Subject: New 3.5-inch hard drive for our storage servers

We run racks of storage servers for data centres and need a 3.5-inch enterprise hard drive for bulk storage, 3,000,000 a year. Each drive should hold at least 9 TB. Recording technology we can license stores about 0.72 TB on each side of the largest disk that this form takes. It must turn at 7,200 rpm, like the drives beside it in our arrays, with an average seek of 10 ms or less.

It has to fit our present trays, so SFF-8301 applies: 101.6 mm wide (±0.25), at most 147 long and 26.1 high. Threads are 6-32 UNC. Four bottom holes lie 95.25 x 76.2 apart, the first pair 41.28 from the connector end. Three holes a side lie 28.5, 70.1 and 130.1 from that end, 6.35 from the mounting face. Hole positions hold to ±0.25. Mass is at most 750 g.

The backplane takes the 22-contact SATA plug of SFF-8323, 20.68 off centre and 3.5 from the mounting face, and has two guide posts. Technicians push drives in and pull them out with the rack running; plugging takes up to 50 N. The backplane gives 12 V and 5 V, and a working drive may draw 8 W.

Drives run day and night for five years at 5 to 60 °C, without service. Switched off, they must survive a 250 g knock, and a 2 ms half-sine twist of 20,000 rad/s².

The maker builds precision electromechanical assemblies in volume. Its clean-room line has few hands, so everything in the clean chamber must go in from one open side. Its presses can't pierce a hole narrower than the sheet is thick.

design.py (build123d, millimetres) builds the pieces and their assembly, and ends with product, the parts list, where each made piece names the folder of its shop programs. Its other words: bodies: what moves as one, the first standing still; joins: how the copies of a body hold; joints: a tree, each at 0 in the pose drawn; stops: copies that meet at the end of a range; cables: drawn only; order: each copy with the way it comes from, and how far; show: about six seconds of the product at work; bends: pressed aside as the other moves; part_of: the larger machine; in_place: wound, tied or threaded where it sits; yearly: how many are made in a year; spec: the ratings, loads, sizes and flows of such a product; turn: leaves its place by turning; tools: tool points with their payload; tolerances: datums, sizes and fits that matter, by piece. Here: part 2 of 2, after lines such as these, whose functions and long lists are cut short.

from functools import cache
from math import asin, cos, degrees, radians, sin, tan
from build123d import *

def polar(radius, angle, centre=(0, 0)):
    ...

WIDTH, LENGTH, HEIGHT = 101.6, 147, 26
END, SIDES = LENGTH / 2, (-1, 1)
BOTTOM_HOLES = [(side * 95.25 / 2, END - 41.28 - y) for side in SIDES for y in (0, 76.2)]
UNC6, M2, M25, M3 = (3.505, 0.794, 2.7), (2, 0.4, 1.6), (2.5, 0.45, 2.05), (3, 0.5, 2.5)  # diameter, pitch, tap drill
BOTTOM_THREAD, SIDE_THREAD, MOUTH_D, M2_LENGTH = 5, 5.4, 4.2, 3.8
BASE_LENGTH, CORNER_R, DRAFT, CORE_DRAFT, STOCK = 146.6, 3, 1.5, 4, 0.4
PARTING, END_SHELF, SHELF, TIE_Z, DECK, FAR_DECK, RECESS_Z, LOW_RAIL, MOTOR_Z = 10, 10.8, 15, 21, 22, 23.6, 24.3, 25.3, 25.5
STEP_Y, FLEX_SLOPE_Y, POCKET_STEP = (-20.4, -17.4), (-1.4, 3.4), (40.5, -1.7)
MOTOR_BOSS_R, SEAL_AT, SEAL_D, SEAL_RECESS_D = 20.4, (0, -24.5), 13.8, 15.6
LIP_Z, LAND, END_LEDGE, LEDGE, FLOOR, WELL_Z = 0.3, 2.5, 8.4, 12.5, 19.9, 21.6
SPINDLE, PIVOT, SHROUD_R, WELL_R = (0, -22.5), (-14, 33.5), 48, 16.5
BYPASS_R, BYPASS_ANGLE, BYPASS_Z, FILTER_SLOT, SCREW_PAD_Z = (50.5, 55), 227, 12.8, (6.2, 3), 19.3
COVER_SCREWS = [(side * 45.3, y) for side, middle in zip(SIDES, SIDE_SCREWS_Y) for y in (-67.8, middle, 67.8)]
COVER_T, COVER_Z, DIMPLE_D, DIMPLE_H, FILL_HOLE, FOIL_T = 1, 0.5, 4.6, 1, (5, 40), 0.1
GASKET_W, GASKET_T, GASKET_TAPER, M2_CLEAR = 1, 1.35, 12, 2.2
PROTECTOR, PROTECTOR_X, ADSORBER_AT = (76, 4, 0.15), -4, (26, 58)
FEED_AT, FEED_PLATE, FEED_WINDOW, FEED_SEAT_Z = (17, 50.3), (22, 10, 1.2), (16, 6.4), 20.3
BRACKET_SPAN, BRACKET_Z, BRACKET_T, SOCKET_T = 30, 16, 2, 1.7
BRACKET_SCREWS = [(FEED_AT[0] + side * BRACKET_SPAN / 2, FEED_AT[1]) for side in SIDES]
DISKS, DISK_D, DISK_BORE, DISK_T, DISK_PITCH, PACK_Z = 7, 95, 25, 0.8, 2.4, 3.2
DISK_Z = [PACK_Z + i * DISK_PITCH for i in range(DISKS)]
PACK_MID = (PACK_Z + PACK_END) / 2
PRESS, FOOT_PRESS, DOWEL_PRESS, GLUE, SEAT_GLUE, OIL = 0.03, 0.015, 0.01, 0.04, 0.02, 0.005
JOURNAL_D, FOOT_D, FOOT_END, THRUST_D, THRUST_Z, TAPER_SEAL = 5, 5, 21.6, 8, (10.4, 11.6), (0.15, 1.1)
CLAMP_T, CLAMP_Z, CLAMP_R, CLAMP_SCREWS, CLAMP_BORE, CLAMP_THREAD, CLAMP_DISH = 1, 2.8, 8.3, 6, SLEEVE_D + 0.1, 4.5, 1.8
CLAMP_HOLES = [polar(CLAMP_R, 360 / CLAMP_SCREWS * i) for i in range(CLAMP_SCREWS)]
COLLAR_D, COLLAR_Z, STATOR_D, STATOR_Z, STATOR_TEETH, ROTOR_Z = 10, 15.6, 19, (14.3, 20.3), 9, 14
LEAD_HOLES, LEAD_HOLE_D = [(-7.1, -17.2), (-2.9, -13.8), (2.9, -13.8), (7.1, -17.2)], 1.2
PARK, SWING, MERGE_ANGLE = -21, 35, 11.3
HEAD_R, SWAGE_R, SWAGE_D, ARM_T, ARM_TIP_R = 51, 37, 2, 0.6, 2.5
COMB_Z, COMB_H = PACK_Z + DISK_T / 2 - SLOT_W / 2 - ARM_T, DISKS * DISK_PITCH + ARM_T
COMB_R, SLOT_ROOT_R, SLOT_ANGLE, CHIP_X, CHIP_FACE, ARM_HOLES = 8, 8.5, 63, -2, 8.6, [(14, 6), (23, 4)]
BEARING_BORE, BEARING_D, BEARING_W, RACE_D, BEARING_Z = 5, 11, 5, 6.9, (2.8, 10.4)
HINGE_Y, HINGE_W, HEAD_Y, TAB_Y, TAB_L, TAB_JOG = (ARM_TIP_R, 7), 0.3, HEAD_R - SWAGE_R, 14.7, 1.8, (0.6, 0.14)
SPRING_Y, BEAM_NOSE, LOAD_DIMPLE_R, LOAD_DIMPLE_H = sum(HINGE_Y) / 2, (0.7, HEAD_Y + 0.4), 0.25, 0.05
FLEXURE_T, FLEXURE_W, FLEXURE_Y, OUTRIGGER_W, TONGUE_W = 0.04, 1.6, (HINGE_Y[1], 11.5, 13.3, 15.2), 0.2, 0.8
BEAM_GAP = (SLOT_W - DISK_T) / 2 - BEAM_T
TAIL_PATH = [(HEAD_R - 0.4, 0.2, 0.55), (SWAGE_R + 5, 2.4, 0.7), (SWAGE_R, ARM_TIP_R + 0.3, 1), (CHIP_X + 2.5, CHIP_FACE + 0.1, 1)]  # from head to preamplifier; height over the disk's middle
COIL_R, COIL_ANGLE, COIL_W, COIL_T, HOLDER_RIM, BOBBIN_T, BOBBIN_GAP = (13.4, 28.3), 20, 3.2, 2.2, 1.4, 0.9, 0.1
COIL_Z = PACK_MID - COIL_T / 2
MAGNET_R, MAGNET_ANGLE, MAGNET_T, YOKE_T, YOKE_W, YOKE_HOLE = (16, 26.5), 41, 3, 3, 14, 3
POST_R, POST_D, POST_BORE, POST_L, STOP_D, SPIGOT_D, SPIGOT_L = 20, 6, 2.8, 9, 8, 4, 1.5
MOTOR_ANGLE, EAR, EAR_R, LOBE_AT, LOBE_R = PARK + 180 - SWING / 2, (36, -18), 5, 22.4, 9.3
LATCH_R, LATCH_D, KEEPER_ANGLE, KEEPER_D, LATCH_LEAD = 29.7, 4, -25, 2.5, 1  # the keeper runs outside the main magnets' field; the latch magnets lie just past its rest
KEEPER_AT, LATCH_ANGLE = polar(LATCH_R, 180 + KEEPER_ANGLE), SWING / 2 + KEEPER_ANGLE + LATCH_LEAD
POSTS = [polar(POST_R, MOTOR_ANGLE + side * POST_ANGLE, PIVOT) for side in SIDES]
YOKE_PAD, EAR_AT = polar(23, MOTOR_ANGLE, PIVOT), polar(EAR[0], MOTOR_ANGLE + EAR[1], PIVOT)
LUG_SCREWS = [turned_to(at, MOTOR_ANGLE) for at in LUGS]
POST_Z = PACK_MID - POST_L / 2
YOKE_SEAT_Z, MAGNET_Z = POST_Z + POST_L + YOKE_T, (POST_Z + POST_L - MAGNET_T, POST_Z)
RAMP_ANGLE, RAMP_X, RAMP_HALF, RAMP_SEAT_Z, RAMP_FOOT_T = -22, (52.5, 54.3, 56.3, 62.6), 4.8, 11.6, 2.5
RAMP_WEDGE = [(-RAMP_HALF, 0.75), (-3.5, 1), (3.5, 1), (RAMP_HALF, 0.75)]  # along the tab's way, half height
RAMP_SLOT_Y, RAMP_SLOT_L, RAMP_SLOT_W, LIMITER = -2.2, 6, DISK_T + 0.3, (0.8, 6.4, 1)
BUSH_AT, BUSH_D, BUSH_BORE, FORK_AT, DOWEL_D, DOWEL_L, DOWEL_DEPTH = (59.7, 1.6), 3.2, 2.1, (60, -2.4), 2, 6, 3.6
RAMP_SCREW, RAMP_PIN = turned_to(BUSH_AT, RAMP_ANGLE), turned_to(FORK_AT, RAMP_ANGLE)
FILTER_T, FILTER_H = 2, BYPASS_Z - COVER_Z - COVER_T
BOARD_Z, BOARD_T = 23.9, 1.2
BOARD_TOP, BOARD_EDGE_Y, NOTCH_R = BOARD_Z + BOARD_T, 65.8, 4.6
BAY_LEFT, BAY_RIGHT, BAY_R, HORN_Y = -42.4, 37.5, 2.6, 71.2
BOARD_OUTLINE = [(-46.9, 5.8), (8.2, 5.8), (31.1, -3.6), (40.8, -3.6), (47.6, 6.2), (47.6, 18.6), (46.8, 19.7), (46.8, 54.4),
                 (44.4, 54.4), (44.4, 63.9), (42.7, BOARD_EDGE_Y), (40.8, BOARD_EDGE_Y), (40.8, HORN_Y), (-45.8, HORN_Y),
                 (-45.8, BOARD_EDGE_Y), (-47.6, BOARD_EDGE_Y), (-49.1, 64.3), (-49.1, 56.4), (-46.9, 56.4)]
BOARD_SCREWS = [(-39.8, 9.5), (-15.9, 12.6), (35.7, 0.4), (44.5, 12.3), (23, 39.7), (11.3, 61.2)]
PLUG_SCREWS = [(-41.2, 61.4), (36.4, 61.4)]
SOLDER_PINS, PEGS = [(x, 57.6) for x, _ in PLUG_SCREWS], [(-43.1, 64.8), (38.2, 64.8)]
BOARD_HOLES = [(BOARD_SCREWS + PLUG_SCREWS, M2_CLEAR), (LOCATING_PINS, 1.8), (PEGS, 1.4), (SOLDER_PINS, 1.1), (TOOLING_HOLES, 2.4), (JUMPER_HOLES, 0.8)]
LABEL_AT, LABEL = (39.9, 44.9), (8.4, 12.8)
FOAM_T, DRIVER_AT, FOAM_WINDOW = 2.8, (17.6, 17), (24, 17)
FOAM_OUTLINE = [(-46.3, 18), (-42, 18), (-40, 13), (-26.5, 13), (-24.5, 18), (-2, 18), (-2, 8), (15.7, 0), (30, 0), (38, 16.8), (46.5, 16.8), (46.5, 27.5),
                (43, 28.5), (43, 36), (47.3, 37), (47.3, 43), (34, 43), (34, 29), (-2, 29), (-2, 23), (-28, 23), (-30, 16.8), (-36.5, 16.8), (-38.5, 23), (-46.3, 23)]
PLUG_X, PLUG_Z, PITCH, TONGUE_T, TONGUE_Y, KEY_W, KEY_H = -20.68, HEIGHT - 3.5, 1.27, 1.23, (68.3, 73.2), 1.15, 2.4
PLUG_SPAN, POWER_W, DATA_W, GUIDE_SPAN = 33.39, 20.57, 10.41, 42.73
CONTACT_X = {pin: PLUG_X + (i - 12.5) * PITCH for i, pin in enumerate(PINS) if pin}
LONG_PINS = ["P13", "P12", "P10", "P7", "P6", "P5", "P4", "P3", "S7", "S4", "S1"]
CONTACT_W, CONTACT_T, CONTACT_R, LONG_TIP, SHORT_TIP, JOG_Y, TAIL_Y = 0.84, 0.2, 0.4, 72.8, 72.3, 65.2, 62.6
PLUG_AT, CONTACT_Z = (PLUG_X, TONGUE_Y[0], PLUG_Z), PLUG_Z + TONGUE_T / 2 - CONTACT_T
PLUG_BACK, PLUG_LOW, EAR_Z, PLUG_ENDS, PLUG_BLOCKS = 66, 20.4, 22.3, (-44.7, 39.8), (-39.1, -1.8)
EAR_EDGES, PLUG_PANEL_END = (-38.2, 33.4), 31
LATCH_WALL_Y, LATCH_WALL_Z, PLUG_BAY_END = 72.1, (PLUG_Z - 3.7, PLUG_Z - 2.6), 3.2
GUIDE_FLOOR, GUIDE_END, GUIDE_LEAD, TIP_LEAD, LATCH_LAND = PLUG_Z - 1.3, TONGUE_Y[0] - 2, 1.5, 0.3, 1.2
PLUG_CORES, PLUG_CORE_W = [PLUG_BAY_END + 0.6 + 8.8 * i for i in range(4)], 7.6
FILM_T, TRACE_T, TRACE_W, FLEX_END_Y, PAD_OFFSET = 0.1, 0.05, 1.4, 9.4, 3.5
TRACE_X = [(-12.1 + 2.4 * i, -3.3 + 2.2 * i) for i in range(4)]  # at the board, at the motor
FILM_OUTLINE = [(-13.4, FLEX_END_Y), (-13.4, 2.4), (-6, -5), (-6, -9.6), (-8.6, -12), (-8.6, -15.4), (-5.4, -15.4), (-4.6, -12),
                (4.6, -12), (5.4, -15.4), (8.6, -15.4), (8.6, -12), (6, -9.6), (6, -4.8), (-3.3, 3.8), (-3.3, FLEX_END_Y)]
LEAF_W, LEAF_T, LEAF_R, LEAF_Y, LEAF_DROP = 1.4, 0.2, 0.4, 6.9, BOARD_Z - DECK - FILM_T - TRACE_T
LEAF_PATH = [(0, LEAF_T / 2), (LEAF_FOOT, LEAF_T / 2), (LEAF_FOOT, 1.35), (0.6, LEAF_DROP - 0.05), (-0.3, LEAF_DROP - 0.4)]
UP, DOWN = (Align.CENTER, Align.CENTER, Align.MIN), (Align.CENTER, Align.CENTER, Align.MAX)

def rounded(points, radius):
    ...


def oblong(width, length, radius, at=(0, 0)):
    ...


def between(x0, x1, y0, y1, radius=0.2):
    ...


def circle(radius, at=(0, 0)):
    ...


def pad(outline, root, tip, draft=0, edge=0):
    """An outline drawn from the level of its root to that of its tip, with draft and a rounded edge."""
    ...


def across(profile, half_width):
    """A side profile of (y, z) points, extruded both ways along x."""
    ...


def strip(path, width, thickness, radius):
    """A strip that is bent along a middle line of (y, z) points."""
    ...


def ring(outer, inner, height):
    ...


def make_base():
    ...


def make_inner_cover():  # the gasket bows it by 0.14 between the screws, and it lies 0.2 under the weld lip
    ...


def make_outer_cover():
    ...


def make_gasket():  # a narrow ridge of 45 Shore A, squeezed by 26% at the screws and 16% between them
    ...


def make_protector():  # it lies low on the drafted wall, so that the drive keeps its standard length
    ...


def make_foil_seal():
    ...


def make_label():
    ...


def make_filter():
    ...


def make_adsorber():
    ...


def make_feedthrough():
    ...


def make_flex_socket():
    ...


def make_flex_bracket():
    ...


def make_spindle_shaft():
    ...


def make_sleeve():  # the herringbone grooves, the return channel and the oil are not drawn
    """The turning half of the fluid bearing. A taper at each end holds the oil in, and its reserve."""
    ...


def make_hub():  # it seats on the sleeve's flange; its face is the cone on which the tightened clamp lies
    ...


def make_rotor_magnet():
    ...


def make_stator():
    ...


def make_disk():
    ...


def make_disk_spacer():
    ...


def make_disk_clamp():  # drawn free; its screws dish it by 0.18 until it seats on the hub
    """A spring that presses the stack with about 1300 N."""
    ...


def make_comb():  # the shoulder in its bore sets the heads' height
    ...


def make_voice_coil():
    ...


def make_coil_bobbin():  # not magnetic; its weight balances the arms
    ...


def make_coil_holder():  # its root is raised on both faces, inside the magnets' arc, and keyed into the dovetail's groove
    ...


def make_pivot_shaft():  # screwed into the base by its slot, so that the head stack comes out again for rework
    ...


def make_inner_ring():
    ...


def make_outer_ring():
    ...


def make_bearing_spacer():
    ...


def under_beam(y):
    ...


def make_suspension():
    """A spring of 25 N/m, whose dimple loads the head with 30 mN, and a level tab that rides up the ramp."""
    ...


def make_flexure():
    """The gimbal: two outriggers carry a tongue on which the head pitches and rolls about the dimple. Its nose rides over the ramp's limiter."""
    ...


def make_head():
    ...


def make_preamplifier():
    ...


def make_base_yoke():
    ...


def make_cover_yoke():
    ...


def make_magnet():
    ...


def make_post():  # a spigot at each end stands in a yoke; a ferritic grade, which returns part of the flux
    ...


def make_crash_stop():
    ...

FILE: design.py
def ramp_holes():
    """The seat of the bush, and the fork that slides onto the dowel as the ramp slides over the disks' edge."""
    return [circle(BUSH_D / 2 - 0.02, BUSH_AT), oblong(DOWEL_D + 0.04, 2 * DOWEL_D + 0.04, DOWEL_D / 2, (FORK_AT[0], FORK_AT[1] - DOWEL_D / 2))]

def moulded_ramp():
    """A wedge for each disk, and a limiter that keeps the parked heads apart in a knock."""
    nose, wall, back, end = RAMP_X
    middles = [z + DISK_T / 2 for z in DISK_Z]
    with BuildPart() as p:
        with Locations(((wall + back) / 2, 0, PACK_MID)):
            Box(back - wall, 2 * RAMP_HALF, DISKS * DISK_PITCH + 0.4)
        wedge = across([*RAMP_WEDGE, *[(y, -h) for y, h in RAMP_WEDGE[::-1]]], (wall - nose) / 2)
        add([Pos((nose + wall) / 2, 0, z) * wedge for z in middles])
        with Locations(*[(nose, RAMP_HALF, z) for z in middles]):
            Box(*LIMITER, align=(Align.MAX, Align.MAX, Align.CENTER))
        with BuildSketch(Plane.XY.offset(RAMP_SEAT_Z)) as foot:
            Polygon((back, -3.7), (end, -3.6), (end, 4.4), (back, RAMP_HALF), align=None)
            fillet(foot.vertices().group_by(Axis.X)[-1], 0.8)
            add(ramp_holes(), mode=Mode.SUBTRACT)
        extrude(amount=-RAMP_FOOT_T)
    return p.part


def make_ramp():  # the lips beside the disks are too thin to fill, so their slots are milled
    with BuildPart() as p:
        add(moulded_ramp())
        with BuildSketch(Plane.XZ.offset(-RAMP_SLOT_Y)), Locations(*[(RAMP_X[1], z + DISK_T / 2) for z in DISK_Z]):
            RectangleRounded(RAMP_SLOT_L, RAMP_SLOT_W, 0.5)
        extrude(amount=RAMP_HALF, mode=Mode.SUBTRACT)
    return p.part


def make_ramp_bush():  # it takes the screw's force off the acetal
    return ring(BUSH_D, BUSH_BORE, RAMP_FOOT_T)


def make_ramp_pin():  # oversize, since only its fit holds it
    with BuildPart() as p:
        Cylinder((DOWEL_D + DOWEL_PRESS) / 2, DOWEL_L, align=UP)
        chamfer(p.edges().filter_by(GeomType.CIRCLE), 0.2)
    return p.part


def board_outline():
    with BuildSketch() as s:
        Polygon(*BOARD_OUTLINE, align=None)
        add(oblong(BAY_RIGHT - BAY_LEFT, 20, BAY_R, ((BAY_LEFT + BAY_RIGHT) / 2, BOARD_EDGE_Y + 10)), mode=Mode.SUBTRACT)
        add([circle(NOTCH_R, at) for at in BOTTOM_HOLES[::2]], mode=Mode.SUBTRACT)
        fillet(s.vertices().filter_by(lambda v: v.Y > HORN_Y - 1 or v.Y < BOARD_EDGE_Y - 0.1 or not BAY_LEFT - 1 < v.X < BAY_RIGHT + 1), 0.6)
    return s.sketch


def make_board():
    with BuildPart() as p:
        add(pad(board_outline(), 0, BOARD_T))
        for places, d in BOARD_HOLES:
            with Locations(*places):
                Hole(d / 2)
    return p.part


def make_foam_pad():
    with BuildPart() as p:
        add(pad(rounded(FOAM_OUTLINE, 1), 0, FOAM_T))
        add(pad(oblong(*FOAM_WINDOW, 2, DRIVER_AT), 0, FOAM_T), mode=Mode.SUBTRACT)
    return p.part


def contact_path(tip):
    """From the tip, along the tongue, and up to the solder tail."""
    middle, rise = CONTACT_T / 2, BOARD_Z - CONTACT_T - CONTACT_Z
    return [(TONGUE_Y[0] - y, middle + z) for y, z in ((tip, 0), (JOG_Y, 0), (JOG_Y - rise, rise), (TAIL_Y, rise))]


def make_long_contact():
    return strip(contact_path(LONG_TIP), CONTACT_W, CONTACT_T, CONTACT_R)


def make_short_contact():
    return strip(contact_path(SHORT_TIP), CONTACT_W, CONTACT_T, CONTACT_R)


def contact_place(pin):
    return Location((CONTACT_X[pin], TONGUE_Y[0], CONTACT_Z), (0, 0, 180))


def make_solder_pin():
    return pad(circle(0.5), 0, BOARD_TOP - EAR_Z, edge=0.2)

def plug_inserts():
    """Contacts and solder pins as they lie in the connector."""
    long, short, peg = make_long_contact(), make_short_contact(), make_solder_pin()
    inserts = [contact_place(pin) * (long if pin in LONG_PINS else short) for pin in CONTACT_X] + [Pos(*at, EAR_Z) * peg for at in SOLDER_PINS]
    return [Pos(PLUG_AT).inverse() * insert for insert in inserts]


def plug_mouth():
    """The room for the receptacle over the latch wall, and the two funnelled pockets for a backplane's guide posts."""
    root, front, height = TONGUE_Y[0], END - 0.1, BOARD_Z - GUIDE_FLOOR
    with BuildPart() as p:
        for y, more, under, over in ((front - GUIDE_LEAD, 0, 0, 0), (front, GUIDE_LEAD, 1.1, 0.5)):
            with BuildSketch(Plane.XZ.offset(-y)), Locations((PLUG_X, GUIDE_FLOOR - under)):
                Rectangle(GUIDE_SPAN + 2 * more, height + under + over, align=(Align.CENTER, Align.MIN))
        loft()
        extrude(p.faces().sort_by(Axis.Y)[-1], END)
        with Locations((PLUG_X, GUIDE_END, GUIDE_FLOOR)):
            Box(GUIDE_SPAN, front - GUIDE_END, height, align=(Align.CENTER, Align.MIN, Align.MIN))
            Box(PLUG_SPAN + 1, root - GUIDE_END, height, align=(Align.CENTER, Align.MIN, Align.MIN), mode=Mode.SUBTRACT)
        with Locations((PLUG_BLOCKS[0], root, LATCH_WALL_Z[1])):
            Box(PLUG_BLOCKS[1] - PLUG_BLOCKS[0], END, BOARD_Z - LATCH_WALL_Z[1], align=Align.MIN)
    return p.part


def tongue(x0, x1, key_x):
    root, tip = TONGUE_Y
    with BuildPart() as p:
        with Locations((x0, root, PLUG_Z - TONGUE_T / 2)):
            Box(x1 - x0, tip - root, TONGUE_T, align=Align.MIN)
        with Locations((key_x, root, PLUG_Z - TONGUE_T / 2)):
            Box(KEY_W, tip - root, KEY_H, align=Align.MIN)
        chamfer(p.edges().group_by(Axis.Y)[-1], TIP_LEAD)
    return p.part


def connector_housing():
    root, (left, right), front = TONGUE_Y[0], (BAY_LEFT + 0.2, BAY_RIGHT - 0.2), END - 0.1
    power, data = PLUG_X - PLUG_SPAN / 2, PLUG_X + PLUG_SPAN / 2
    tongues = [(power, power + POWER_W, power + POWER_W - KEY_W), (data - DATA_W, data, data - DATA_W)]
    with BuildSketch() as top:
        add(between(left, right, PLUG_BACK, front + 5, BAY_R))
        add([between(*PLUG_BLOCKS, root, front + 6), between(-END, END, front, front + 6)], mode=Mode.SUBTRACT)
    with BuildSketch() as bay:
        add([between(PLUG_ENDS[0], PLUG_BAY_END, PLUG_BACK, front), *[between(*xs, GUIDE_END - 1, root) for xs in ((PLUG_ENDS[0], power - 0.1), (data + 0.1, PLUG_BAY_END))]])
        add(between(*PLUG_BLOCKS, LATCH_WALL_Y, front + 6), mode=Mode.SUBTRACT)
    with BuildPart() as p:
        add([pad(between(PLUG_BLOCKS[1] + 1, PLUG_ENDS[1], PLUG_BACK, front), PLUG_LOW, BOARD_Z), pad(bay.sketch, LATCH_WALL_Z[0], BOARD_Z), pad(top.sketch, BOARD_Z, BOARD_TOP)])
        add(pad(between(PLUG_ENDS[0], left + 1, HORN_Y + 0.2, front), BOARD_Z, BOARD_TOP - 0.2))
        # ears under the board, and pegs through it
        for (x0, x1), peg in zip(map(sorted, zip(PLUG_ENDS, EAR_EDGES)), PEGS):
            add([pad(between(x0, x1, SOLDER_PINS[0][1] - 1.8, PLUG_BACK + 1, 0.6), EAR_Z, BOARD_Z), pad(circle(0.6, peg), BOARD_Z, BOARD_TOP)])
        with Locations(*PLUG_SCREWS):
            Hole(M2_CLEAR / 2)
        # the mouth, a shallow panel on top, and the tongues
        add([plug_mouth(), pad(between(PLUG_BLOCKS[1] - 1, PLUG_PANEL_END, root, END), BOARD_TOP, BOARD_TOP - 0.1)], mode=Mode.SUBTRACT)
        add([tongue(*xs) for xs in tongues])
        # a window behind each tongue, in which a cable's latch catches
        add([pad(between(x0 + 0.6, x1 - 0.6, root + 0.1, LATCH_WALL_Y - LATCH_LAND), *LATCH_WALL_Z) for x0, x1, _ in tongues], mode=Mode.SUBTRACT)
        # cores in the long block
        add([pad(between(x, x + PLUG_CORE_W, PLUG_BACK + 1.3, front - 1.3, 0.8), PLUG_LOW, BOARD_Z - 0.2, 2) for x in PLUG_CORES], mode=Mode.SUBTRACT)
    return p.part.transform_shape(Plane(PLUG_AT).forward_transform)


def make_connector():
    with BuildPart() as p:
        add(connector_housing())
        add(plug_inserts(), mode=Mode.SUBTRACT)
    return p.part


def flex_layer(outline, lift, thickness):
    """One layer of the motor flex, which runs down the slope from the motor boss."""
    line = [(-20, RECESS_Z), (FLEX_SLOPE_Y[0], RECESS_Z), (FLEX_SLOPE_Y[1], DECK), (FLEX_END_Y + 1, DECK)]
    with BuildPart() as p:
        add(across([(y, z + lift) for y, z in line] + [(y, z + lift + thickness) for y, z in line[::-1]], 20))
        add(pad(outline, DECK, HEIGHT), mode=Mode.INTERSECT)
    return p.part


def make_flex_film():
    return flex_layer(rounded(FILM_OUTLINE, 0.6), 0, FILM_T)


def make_flex_traces():
    with BuildSketch() as s:
        for (x0, x1), (x, y) in zip(TRACE_X, LEAD_HOLES):
            middle = [(x0, FLEX_END_Y - 0.3), (x0, 2.8), (x1, -5), (x1, -7.6)]
            Polygon(*[(u - TRACE_W * k, v) for (u, v), k in zip(middle, (0.5, 0.5, 0.6, 0.6))], *[(u + TRACE_W * k, v) for (u, v), k in zip(middle[::-1], (0.6, 0.6, 0.5, 0.5))], align=None)
            x2 = x1 + (0.5 if x > 5 else -0.5 if x < -5 else 0)
            Polygon((x2 - 0.35, -7.6), (x - 0.35, y + PAD_OFFSET), (x + 0.35, y + PAD_OFFSET), (x2 + 0.35, -7.6), align=None)
            add(oblong(2.6, 1.6, 0.4, (x, y + PAD_OFFSET)))
    return flex_layer(s.sketch, FILM_T, TRACE_T)


def make_lead_seal():
    with BuildPart() as p:
        add(pad(rounded([(-1.6, PAD_OFFSET + 1.7), (-1.6, 0.6), (0, -1.9), (1.6, 0.6), (1.6, PAD_OFFSET + 1.7)], 1), 0, 1, edge=0.7))
        add(pad(between(-2, 2, 1.8, 6), 0, FILM_T + TRACE_T), mode=Mode.SUBTRACT)
        Cylinder(LEAD_HOLE_D / 2, RECESS_Z - WELL_Z, align=DOWN)
    return p.part


def make_motor_contact():  # folded back over its foot, it stands by itself in reflow; sprung by 0.6, it presses with 0.4 N
    return strip(LEAF_PATH, LEAF_W, LEAF_T, LEAF_R)


def make_screw(size, length, head_d=4, head_h=0.9):
    """A wafer-head screw with a six-lobe drive."""
    with BuildPart() as p:
        add(pad(circle(head_d / 2), 0, head_h, edge=0.25))
        Cylinder(size[0] / 2, length, align=DOWN)
        with BuildSketch(Plane.XY.offset(head_h)):
            Circle(1.1)
            with PolarLocations(1.15, 6):
                Circle(0.45, mode=Mode.SUBTRACT)
        extrude(amount=-0.75 * head_h, mode=Mode.SUBTRACT)
    return p.part


def on_spindle(z=0):
    return Pos(*SPINDLE, z)


def on_pivot(z=0, angle=PARK):
    return Location((*PIVOT, z), (0, 0, angle))


def inward(at, z):
    return Location((*at, z), (180, 0, 0))


BEAM_PLACES = [on_pivot(z + DISK_T / 2) * Rot(X=flip) * Location((SWAGE_R, 0, DISK_T / 2 + BEAM_GAP), (0, 0, -90)) for z in DISK_Z for flip in (180, 0)]
HEAD_PLACE = Pos(0, HEAD_Y, under_beam(HEAD_Y) - LOAD_DIMPLE_H - FLEXURE_T)
SEAT_Z = LAND - COVER_T

if __name__ == "__main__":
    disk, spacer, foil, magnet, post, stop = make_disk(), make_disk_spacer(), make_foil_seal(), make_magnet(), make_post(), make_crash_stop()
    inner_ring, outer_ring, suspension, flexure, head = make_inner_ring(), make_outer_ring(), make_suspension(), make_flexure(), make_head()
    long_contact, short_contact, leaf, lead_seal = make_long_contact(), make_short_contact(), make_motor_contact(), make_lead_seal()
    short_screw, bracket_screw, yoke_screw, latch_magnet = make_screw(M2, 4), make_screw(M2, 5), make_screw(M25, 18, 5.5, 1.3), pad(circle(LATCH_D / 2), 0, MAGNET_T)
    board_screw, long_screw, inner_screw = make_screw(M2, 3.5, 4.6, 0.6), make_screw(M2, 6, 4.6, 0.6), make_screw(M2, 6)
    protector, solder_pin = make_protector(), make_solder_pin()
    assembly = Compound(children=[
        Location() * make_base(),  # Base-1
        Pos(Z=COVER_Z) * make_inner_cover(),  # Inner cover-1
        Pos(Z=LAND - GASKET_T) * make_gasket(),  # Gasket-1
        Location() * make_outer_cover(),  # Outer cover-1
        *[Rot(Z=turn) * Location((PROTECTOR_X, -BASE_LENGTH / 2, PARTING), (90 + DRAFT, 0, 0)) * Pos(0, PROTECTOR[1] / 2 - PARTING + 0.1) * protector for turn in (0, 180)],  # End protector
        Pos(*SEAL_AT, RECESS_Z) * foil,  # Foil seal-1
        *[Pos(*at, COVER_Z - FOIL_T) * foil for at in (SPINDLE, PIVOT, FILL_HOLE)],  # Foil seal
        *[inward(at, SEAT_Z) * short_screw for at in (*COVER_SCREWS, SPINDLE, PIVOT)],  # Cover screw
        Pos(*ADSORBER_AT, COVER_Z + COVER_T) * make_adsorber(),  # Adsorber-1
        on_spindle(BYPASS_Z) * Rot(Z=BYPASS_ANGLE) * Location((sum(BYPASS_R) / 2, -FILTER_T / 2, 0), (-90, 0, 0)) * make_filter(),  # Filter-1
        Pos(*FEED_AT, FEED_SEAT_Z) * make_feedthrough(),  # Feedthrough-1
        Pos(*FEED_AT, BRACKET_Z) * make_flex_socket(),  # Flex socket-1
        Pos(*FEED_AT, BRACKET_Z) * make_flex_bracket(),  # Flex bracket-1
        *[inward(at, BRACKET_Z - BRACKET_T) * bracket_screw for at in BRACKET_SCREWS],  # Bracket screw
        on_spindle() * make_spindle_shaft(),  # Spindle shaft-1
        on_spindle() * make_sleeve(),  # Sleeve-1
        on_spindle() * make_hub(),  # Hub-1
        on_spindle(ROTOR_Z) * make_rotor_magnet(),  # Rotor magnet-1
        on_spindle(STATOR_Z[0]) * make_stator(),  # Stator-1
        *[on_spindle(z) * disk for z in DISK_Z],  # Disk
        *[on_spindle(z + DISK_T) * spacer for z in DISK_Z[:-1]],  # Disk spacer
        on_spindle() * make_disk_clamp(),  # Disk clamp-1
        *[on_spindle() * inward(at, CLAMP_Z) * short_screw for at in CLAMP_HOLES],  # Clamp screw
        on_pivot() * make_pivot_shaft(),  # Pivot shaft-1
        *[on_pivot(z) * inner_ring for z in BEARING_Z],  # Inner ring
        *[on_pivot(z) * outer_ring for z in BEARING_Z],  # Outer ring
        on_pivot(BEARING_Z[0] + BEARING_W) * make_bearing_spacer(),  # Bearing spacer-1
        on_pivot(COMB_Z) * make_comb(),  # Comb-1
        on_pivot(COIL_Z) * make_voice_coil(),  # Voice coil-1
        on_pivot(COIL_Z) * make_coil_holder(),  # Coil holder-1
        on_pivot(PACK_MID - BOBBIN_T / 2) * make_coil_bobbin(),  # Coil bobbin-1
        on_pivot(PACK_MID - 1) * Pos(*KEEPER_AT) * pad(circle(KEEPER_D / 2), 0, 2),  # Latch keeper-1
        on_pivot(PACK_MID) * Pos(CHIP_X, CHIP_FACE) * make_preamplifier(),  # Preamplifier-1
        *[place * suspension for place in BEAM_PLACES],  # Suspension
        *[place * flexure for place in BEAM_PLACES],  # Flexure
        *[place * HEAD_PLACE * head for place in BEAM_PLACES],  # Head
        on_pivot(POST_Z + POST_L, MOTOR_ANGLE) * make_base_yoke(),  # Base yoke-1
        *[inward(at, POST_Z + POST_L) * inner_screw for at in LUG_SCREWS],  # Lug screw
        on_pivot(POST_Z - YOKE_T, MOTOR_ANGLE) * make_cover_yoke(),  # Cover yoke-1
        *[on_pivot(z, MOTOR_ANGLE) * magnet for z in MAGNET_Z],  # Magnet
        *[on_pivot(z, MOTOR_ANGLE + LATCH_ANGLE) * Pos(LATCH_R, 0) * latch_magnet for z in MAGNET_Z],  # Latch magnet
        *[Pos(*at, POST_Z) * post for at in POSTS],  # Post
        *[Pos(*at, POST_Z) * stop for at in POSTS],  # Crash stop
        *[inward(at, POST_Z - YOKE_T) * yoke_screw for at in POSTS],  # Post screw
        inward(EAR_AT, POST_Z - YOKE_T) * make_screw(M25, 6, 4.8, 1.3),  # Yoke screw-1
        on_pivot(0, RAMP_ANGLE) * make_ramp(),  # Ramp-1
        Pos(*RAMP_SCREW, RAMP_SEAT_Z - RAMP_FOOT_T) * make_ramp_bush(),  # Ramp bush-1
        Pos(*RAMP_PIN, RAMP_SEAT_Z + DOWEL_DEPTH - DOWEL_L) * make_ramp_pin(),  # Ramp pin-1
        inward(RAMP_SCREW, RAMP_SEAT_Z - RAMP_FOOT_T) * make_screw(M2, 5.5, 4.6),  # Ramp screw-1
        Location() * make_flex_film(),  # Motor flex film-1
        Location() * make_flex_traces(),  # Motor flex traces-1
        *[Pos(*at, RECESS_Z) * lead_seal for at in LEAD_HOLES],  # Lead seal
        Pos(Z=DECK) * make_foam_pad(),  # Foam pad-1
        Pos(Z=BOARD_Z) * make_board(),  # Board-1
        Pos(*LABEL_AT, BOARD_TOP) * make_label(),  # Label-1
        Pos(PLUG_AT) * make_connector(),  # Connector-1
        *[contact_place(pin) * long_contact for pin in LONG_PINS],  # Long contact
        *[contact_place(pin) * short_contact for pin in CONTACT_X if pin not in LONG_PINS],  # Short contact
        *[Pos(*at, EAR_Z) * solder_pin for at in SOLDER_PINS],  # Solder pin
        *[Location((x, LEAF_Y, BOARD_Z), (0, 180, 0)) * leaf for x, _ in TRACE_X],  # Motor contact
        *[Pos(*at, BOARD_TOP) * board_screw for at in BOARD_SCREWS],  # Board screw
        *[Pos(*at, BOARD_TOP) * long_screw for at in PLUG_SCREWS],  # Connector screw
    ])


def each(name, count):
    return [f"{name}-{i + 1}" for i in range(count)]


def made(folder, material, finish, **more):
    return {"folder": folder, "material": material, "finish": finish, **more}


def bought(name, material, finish, **more):
    return {"bought": name, "material": material, "finish": finish, **more}

def screw(size, length, plating=None):
    """Plated screws, outside, have a locking patch; stainless ones, inside, hold by their preload, since a patch would outgas."""
    name = f"six-lobe wafer-head screw M{size[0]} x {length}" + (" with locking patch" if plating else "")
    return bought(name, "bolt steel 23MnB4" if plating else "stainless steel 304", plating or "stainless steel",
                  threads=[{"male": True, "d": size[0], "pitch": size[1], "from": [0, 0, 0], "to": [0, 0, -length]}])


def inside(*copies):
    return {"put": list(copies), "from": [0, 0, -1], "travel": 30}


def outside(*copies):
    return {"put": list(copies), "from": [0, 0, 1], "travel": 30}


def group(name, first, *steps):
    return {"group": name, "steps": [{"put": first if isinstance(first, list) else [first]}, *steps]}


def cable(d, finish, *through):
    return {"d": d, "finish": finish, "through": [list(point) for point in through]}


def on_arm(x, y, z):
    return list((on_pivot(z) * Pos(x, y)).position)


HEADS = range(1, 2 * DISKS + 1)
PLUG_INSERTS = each("Long contact", len(LONG_PINS)) + each("Short contact", len(CONTACT_X) - len(LONG_PINS)) + each("Solder pin", 2)
ALONG_ARM, BESIDE_ARM = [*polar(1, PARK), 0], [*polar(1, PARK + 90), 0]
MOTOR_LEADS = [cable(0.25, "copper", ("frame", [x, y, STATOR_Z[1] + 0.8], [0, 0, 1]), ("frame", [x, y, RECESS_Z], [0, 0, 1]),
                     ("frame", [x, y + PAD_OFFSET, RECESS_Z + 0.2], [0, 1, 0])) for x, y in LEAD_HOLES]
COIL_LEADS = [cable(0.2, "copper", ("actuator", on_arm(-COIL_R[0], 4, z), BESIDE_ARM), ("actuator", on_arm(CHIP_X - 2.4, CHIP_FACE + 0.3, z), ALONG_ARM))
              for z in (COIL_Z - 0.1, COIL_Z + COIL_T + 0.1)]
HEAD_TAILS = [cable(0.08, "#b8661a plastic", *[("actuator", on_arm(x, y + core, z + DISK_T / 2 + side * lift), [*polar(1, PARK + 170), 0]) for x, y, lift in TAIL_PATH])
              for z in DISK_Z for side in SIDES for core in (0, 0.1)]
HEAD_FLEX = [cable(0.6, "#b8661a plastic", ("actuator", on_arm(CHIP_X + 2.4, CHIP_FACE + 0.4, BRACKET_Z - 3 - 0.7 * i), ALONG_ARM),
                   ("frame", [FEED_AT[0] - 8, FEED_AT[1] - 5.4, BRACKET_Z - 3 - 0.7 * i], [1, 0, 0]),
                   ("frame", [FEED_AT[0] + i, FEED_AT[1] - 5.6, BRACKET_Z - 1], [0, 0, 1]),
                   ("frame", [FEED_AT[0] + i, FEED_AT[1] - 3.5, BRACKET_Z + SOCKET_T / 2], [0, 1, 0])) for i in range(6)]
MOTOR_FLEX = "four-way polyimide flex cable for the spindle motor, self-adhesive"
GIMBAL = "read-write head chip, femto slider, on its etched gimbal flexure of stainless foil with flex leads"
FLUID_BEARING = "fluid-dynamic spindle bearing 5 x 10, fixed shaft, 7200 rpm, herringbone journal and thrust faces, oil-filled, with capillary seals"

product = {
    "name": "3.5-inch helium-filled enterprise hard drive",
    "yearly": 3000000,
    "pieces": {
        "Base": made("base", "aluminium A380", "black paint"),  # vacuum-cast and e-coated; its machined faces are bright nickel
        "Inner cover": made("inner_cover", "stainless steel 304", "stainless steel"),
        "Gasket": made("gasket", "rubber FKM", "black rubber"),
        "Outer cover": made("outer_cover", "aluminium 3003-H14", "aluminium"),
        "End protector": made("protector", "stainless steel 304", "stainless steel"),
        "Foil seal": made("foil_seal", "aluminium 1050-H14", "aluminium"),
        "Filter": made("filter", "felt", "white felt"),
        "Flex bracket": made("flex_bracket", "PPS-GF40", "black plastic"),
        "Hub": made("hub", "stainless steel 430", "stainless steel"),
        "Disk spacer": made("disk_spacer", "stainless steel 430", "stainless steel"),
        "Disk clamp": made("disk_clamp", "stainless steel 420", "stainless steel"),  # formed soft, then hardened to a spring
        "Pivot shaft": made("pivot_shaft", "stainless steel 304", "stainless steel"),
        "Bearing spacer": made("bearing_spacer", "aluminium 6061-T6", "aluminium"),
        "Comb": made("comb", "aluminium A380", "aluminium"),
        "Coil holder": made("coil_holder", "PPS-GF40", "black plastic"),
        "Coil bobbin": made("coil_bobbin", "stainless steel 304", "stainless steel"),
        "Suspension": made("suspension", "stainless steel 304", "stainless steel", flexible=True),  # the strip is full-hard
        "Base yoke": made("base_yoke", "steel DC01", "nickel"),
        "Cover yoke": made("cover_yoke", "steel DC01", "nickel"),
        "Post": made("post", "stainless steel 430", "stainless steel"),
        "Crash stop": made("crash_stop", "rubber FKM", "black rubber"),
        "Ramp": made("ramp", "acetal (POM)", "#e8962e plastic"),
        "Foam pad": made("foam_pad", "foam", "#86b4bd foam"),
        "Board": made("board", "FR4", "#3fa052 plastic"),
        "Label": made("label", "PET", "white plastic"),
        "Connector": made("connector", "PPS-GF40", "#565b66 plastic"),
        "Long contact": made("long_contact", "phosphor bronze", "gold"),
        "Short contact": made("short_contact", "phosphor bronze", "gold"),
        "Motor contact": made("motor_contact", "phosphor bronze", "gold", flexible=True),
        "Disk": bought("magnetic platter 95 x 25 x 0.8", "aluminium", "chrome", grams=14.5),
        "Head": bought(GIMBAL, "ceramic", "black plastic", grams=0.001),
        "Flexure": bought(GIMBAL, "stainless steel 304", "stainless steel", grams=0.002, flexible=True),
        "Spindle shaft": bought(FLUID_BEARING, "stainless steel 420", "stainless steel", threads=[{"male": False, "d": M2[0], "pitch": M2[1], "from": [0, 0, LAND], "to": [0, 0, LAND + M2_LENGTH]}]),
        "Sleeve": bought(FLUID_BEARING, "stainless steel 430", "stainless steel"),
        "Stator": bought("spindle motor stator, nine wound teeth, three phases, 12 V 3 W", "electrical steel", "copper", grams=8),
        "Rotor magnet": bought("twelve-pole ring magnet with back iron, 22 x 19.6", "neodymium", "dark grey paint", grams=3.5),
        "Voice coil": bought("self-bonded voice coil, 190 turns, 8 ohm", "copper", "copper", grams=2.2),
        "Magnet": bought("two-pole neodymium arc magnet N48", "neodymium", "nickel", grams=7.2),
        "Latch magnet": {"bought": "MAGNET 4x3"},
        "Latch keeper": bought("cylindrical roller 2.5 x 2", "bearing steel 100Cr6", "steel", grams=0.08),
        "Inner ring": {"bought": "BEARING 685"},
        "Outer ring": {"bought": "BEARING 685"},
        "Preamplifier": bought("14-channel head preamplifier chip on flex, 5 V 0.5 W", "polyimide", "#b8661a plastic", grams=0.3),
        "Flex socket": bought("24-way flex socket", "LCP", "#b8661a plastic", grams=0.4),
        "Feedthrough": bought("24-pin glass-to-metal hermetic feedthrough connector with spring contacts", "steel", "nickel", grams=3),
        "Adsorber": bought("activated-carbon adsorber pouch, self-adhesive", "carbon", "white plastic", grams=0.8),
        "Motor flex film": bought(MOTOR_FLEX, "polyimide", "#2e1c08 plastic", grams=0.05),
        "Motor flex traces": bought(MOTOR_FLEX, "copper", "#f0901a paint", grams=0.05),
        "Lead seal": bought("low-permeability epoxy potting resin", "epoxy", "#9aa040 plastic", grams=0.02),
        "Solder pin": bought("tinned brass solder pin 1 x 2.8", "brass", "tin", grams=0.02),
        "Ramp bush": bought("compression limiter sleeve 3.2 x 2.1 x 2.5", "stainless steel 303", "stainless steel", grams=0.09),
        "Ramp pin": bought("oversize dowel pin 2.01 m6 x 6", "stainless steel 303", "stainless steel", grams=0.15),
        "Cover screw": screw(M2, 4), "Clamp screw": screw(M2, 4), "Bracket screw": screw(M2, 5),
        "Ramp screw": screw(M2, 5.5), "Lug screw": screw(M2, 6), "Post screw": screw(M25, 18), "Yoke screw": screw(M25, 6), "Board screw": screw(M2, 3.5, "zinc steel"),
        "Connector screw": screw(M2, 6, "brass"),
    },
    "bodies": {
        "frame": ["Base-1"],
        "disk pack": ["Hub-1", "Sleeve-1", "Rotor magnet-1", "Disk clamp-1", *each("Disk", DISKS), *each("Disk spacer", DISKS - 1), *each("Clamp screw", CLAMP_SCREWS)],
        "actuator": ["Comb-1", "Voice coil-1", "Coil holder-1", "Coil bobbin-1", "Latch keeper-1", "Preamplifier-1", "Bearing spacer-1", *each("Outer ring", 2),
                     *each("Suspension", 2 * DISKS), *each("Flexure", 2 * DISKS), *each("Head", 2 * DISKS)],
    },
    "joins": [
        ["Outer cover-1", "Base-1", "weld"],  # pulsed laser seam, all round the lip
        ["Outer cover-1", "Inner cover-1", "glue"],
        ["Feedthrough-1", "Base-1", "solder"],  # low-melting solder on the nickel-plated seat
        *[[f"Suspension-{i}", "Comb-1", "press"] for i in HEADS],  # a ball driven through swages the collars into the arms
        *[[f"Flexure-{i}", f"Suspension-{i}", "weld"] for i in HEADS],  # laser spots at its root
        *[[copy, "Base-1", "glue"] for copy in ("Stator-1", "Foil seal-1", "Motor flex film-1", *each("Lead seal", 4), *each("End protector", 2))],
        *[[copy, "Inner cover-1", "glue"] for copy in ("Adsorber-1", *each("Foil seal", 4)[1:])],
        ["Gasket-1", "Inner cover-1", "glue"],
        ["Spindle shaft-1", "Base-1", "press"], ["Sleeve-1", "Hub-1", "glue"], ["Rotor magnet-1", "Hub-1", "glue"],
        *[[f"Inner ring-{i}", "Pivot shaft-1", "glue"] for i in (1, 2)], *[[f"Outer ring-{i}", "Comb-1", "glue"] for i in (1, 2)],  # cured under preload
        ["Ramp pin-1", "Base-1", "press"], ["Ramp bush-1", "Ramp-1", "press"],
        ["Coil holder-1", "Comb-1", "overmould"], ["Coil holder-1", "Voice coil-1", "overmould"], ["Latch keeper-1", "Coil holder-1", "glue"],
        ["Coil bobbin-1", "Voice coil-1", "glue"], ["Label-1", "Board-1", "glue"],
        ["Preamplifier-1", "Comb-1", "glue"], ["Flex socket-1", "Flex bracket-1", "glue"],  # both are soldered to the flex, whose ends are glued
        *[[f"{name}-{i}", yoke, "glue"] for name in ("Magnet", "Latch magnet") for i, yoke in ((1, "Base yoke-1"), (2, "Cover yoke-1"))],
        *[["Connector-1", copy, "overmould"] for copy in PLUG_INSERTS],
        *[[copy, "Board-1", "solder"] for copy in (*PLUG_INSERTS, *each("Motor contact", 4))],
    ],
    "joints": [
        {"name": "spin", "type": "hinge", "on": "frame", "moves": "disk pack", "at": [*SPINDLE, PACK_MID], "axis": [0, 0, -1]},
        # parked, it is held by the latch magnets (26 to 39 N mm, 2.4 mJ to the ramp's end) and by the tabs' friction (4 N mm); the coil has 70 N mm
        {"name": "seek", "type": "hinge", "on": "frame", "moves": "actuator", "at": [*PIVOT, PACK_MID], "axis": [0, 0, -1], "range": [0, SWING]},
    ],
    "stops": [{"joint": "seek", "at": 0, "between": ["Coil holder-1", "Crash stop-2"]}, {"joint": "seek", "at": SWING, "between": ["Coil holder-1", "Crash stop-1"]}],
    "bends": [[f"Suspension-{i}", "Ramp-1"] for i in HEADS],
    "cables": MOTOR_LEADS + COIL_LEADS + HEAD_TAILS + HEAD_FLEX,
    "order": [
        {"put": ["Base-1"]}, inside("Ramp pin-1"), inside("Feedthrough-1"), inside("Stator-1"), outside("Motor flex film-1", "Motor flex traces-1"),
        {"put": each("Lead seal", 4), "in_place": "poured"},
        group("rotor", "Hub-1", outside("Rotor magnet-1")), group("spindle", ["Spindle shaft-1", "Sleeve-1"], inside("@rotor")), inside("@spindle"), outside("Foil seal-1"),
        group("base magnet", "Base yoke-1", inside("Magnet-1", "Latch magnet-1")), inside("@base magnet"), inside(*each("Lug screw", 2)),
        inside(f"Disk-{DISKS}"), *[inside(f"{name}-{i}") for i in range(DISKS - 1, 0, -1) for name in ("Disk spacer", "Disk")],
        inside("Disk clamp-1"), inside(*each("Clamp screw", CLAMP_SCREWS)),
        group("ramp", "Ramp-1", inside("Ramp bush-1")), {"put": ["@ramp"], "path": [[*polar(2.4, RAMP_ANGLE + 90), 0], [0, 0, -30]]}, inside("Ramp screw-1"),
        group("pivot", "Pivot shaft-1", inside("Inner ring-2", "Outer ring-2"), inside("Bearing spacer-1"), inside("Inner ring-1", "Outer ring-1")),
        *[group(f"gimbal {i}", f"Suspension-{i}", (outside if i % 2 else inside)(f"Flexure-{i}", f"Head-{i}")) for i in HEADS],
        group("head stack", ["Comb-1", "Voice coil-1"], inside("Coil holder-1"), inside("Coil bobbin-1", "Latch keeper-1"), inside("@pivot"),
              {"put": ["Preamplifier-1"], "from": BESIDE_ARM, "travel": 10},
              *[{"put": [f"@gimbal {i}"], "path": [[0, 0, 0.4 if i % 2 else -0.4], [*polar(10, PARK), 0]]} for i in HEADS]),
        {**inside("@head stack"), "turn": {"at": [*PIVOT, 0], "axis": [0, 0, 1], "angle": MERGE_ANGLE}},
        *[group(f"stop {i}", f"Post-{i}", inside(f"Crash stop-{i}")) for i in (1, 2)], inside("@stop 1"), inside("@stop 2"),
        group("cover magnet", "Cover yoke-1", outside("Magnet-2", "Latch magnet-2")), inside("@cover magnet"), inside(*each("Post screw", 2), "Yoke screw-1"),
        group("flex end", "Flex bracket-1", outside("Flex socket-1")), inside("@flex end"), inside(*each("Bracket screw", 2)), inside("Filter-1"),
        group("cover", "Inner cover-1", outside("Gasket-1", "Adsorber-1")), inside("@cover"), inside(*each("Cover screw", 8)),
        inside(*each("Foil seal", 4)[1:]), inside("Outer cover-1"),  # helium goes in before the seals, and the drive is tested before the weld
        *[{"put": [f"End protector-{i + 1}"], "from": [0, side, 0], "travel": 10} for i, side in enumerate(SIDES)],
        group("plug", PLUG_INSERTS, {"put": ["Connector-1"], "from": [0, 1, 0], "travel": 20}),
        group("electronics", "Board-1", inside("@plug"), inside(*each("Motor contact", 4)), outside("Label-1")),
        outside("Foam pad-1"), outside("@electronics"), outside(*each("Board screw", 6), *each("Connector screw", 2)),
    ],
    "show": [{"move": {"spin": 720}, "seconds": 1.5}, {"move": {"spin": 1440, "seek": 10}, "seconds": 1, "steady": True},
             {"move": {"spin": 2160, "seek": SWING - 1}, "seconds": 1, "steady": True}, {"move": {"spin": 2880, "seek": 18}, "seconds": 1, "steady": True},
             {"move": {"spin": 3600, "seek": 0}, "seconds": 1.5}],
    "part_of": "storage server",
    # the spindle's seat is sized with a diamond reamer and air-gauged, so that the shaft stays tight when warm
    "tolerances": {"Base": {"features": [{"at": [*SPINDLE, (COLLAR_Z + FOOT_END) / 2], "size": "H5"}]}},
    # It takes 5 V as well as 12. In service it is pulled by its tray, without tools; four screws then free it
    "spec": {"size": [LENGTH, WIDTH, HEIGHT], "grams": 650, "volts": 12, "watts": 7, "mates": [["Base-1", "drive 3.5"]],
             "swap": {"pull": [0, -1, 0], "grip": "Base-1", "tools": True}, "air": {"in": [0, -1, 0], "watts": 7, "rise": 15},
             "amps": {"Long contact-1": 1.5, "Short contact-1": 1.5}},
}
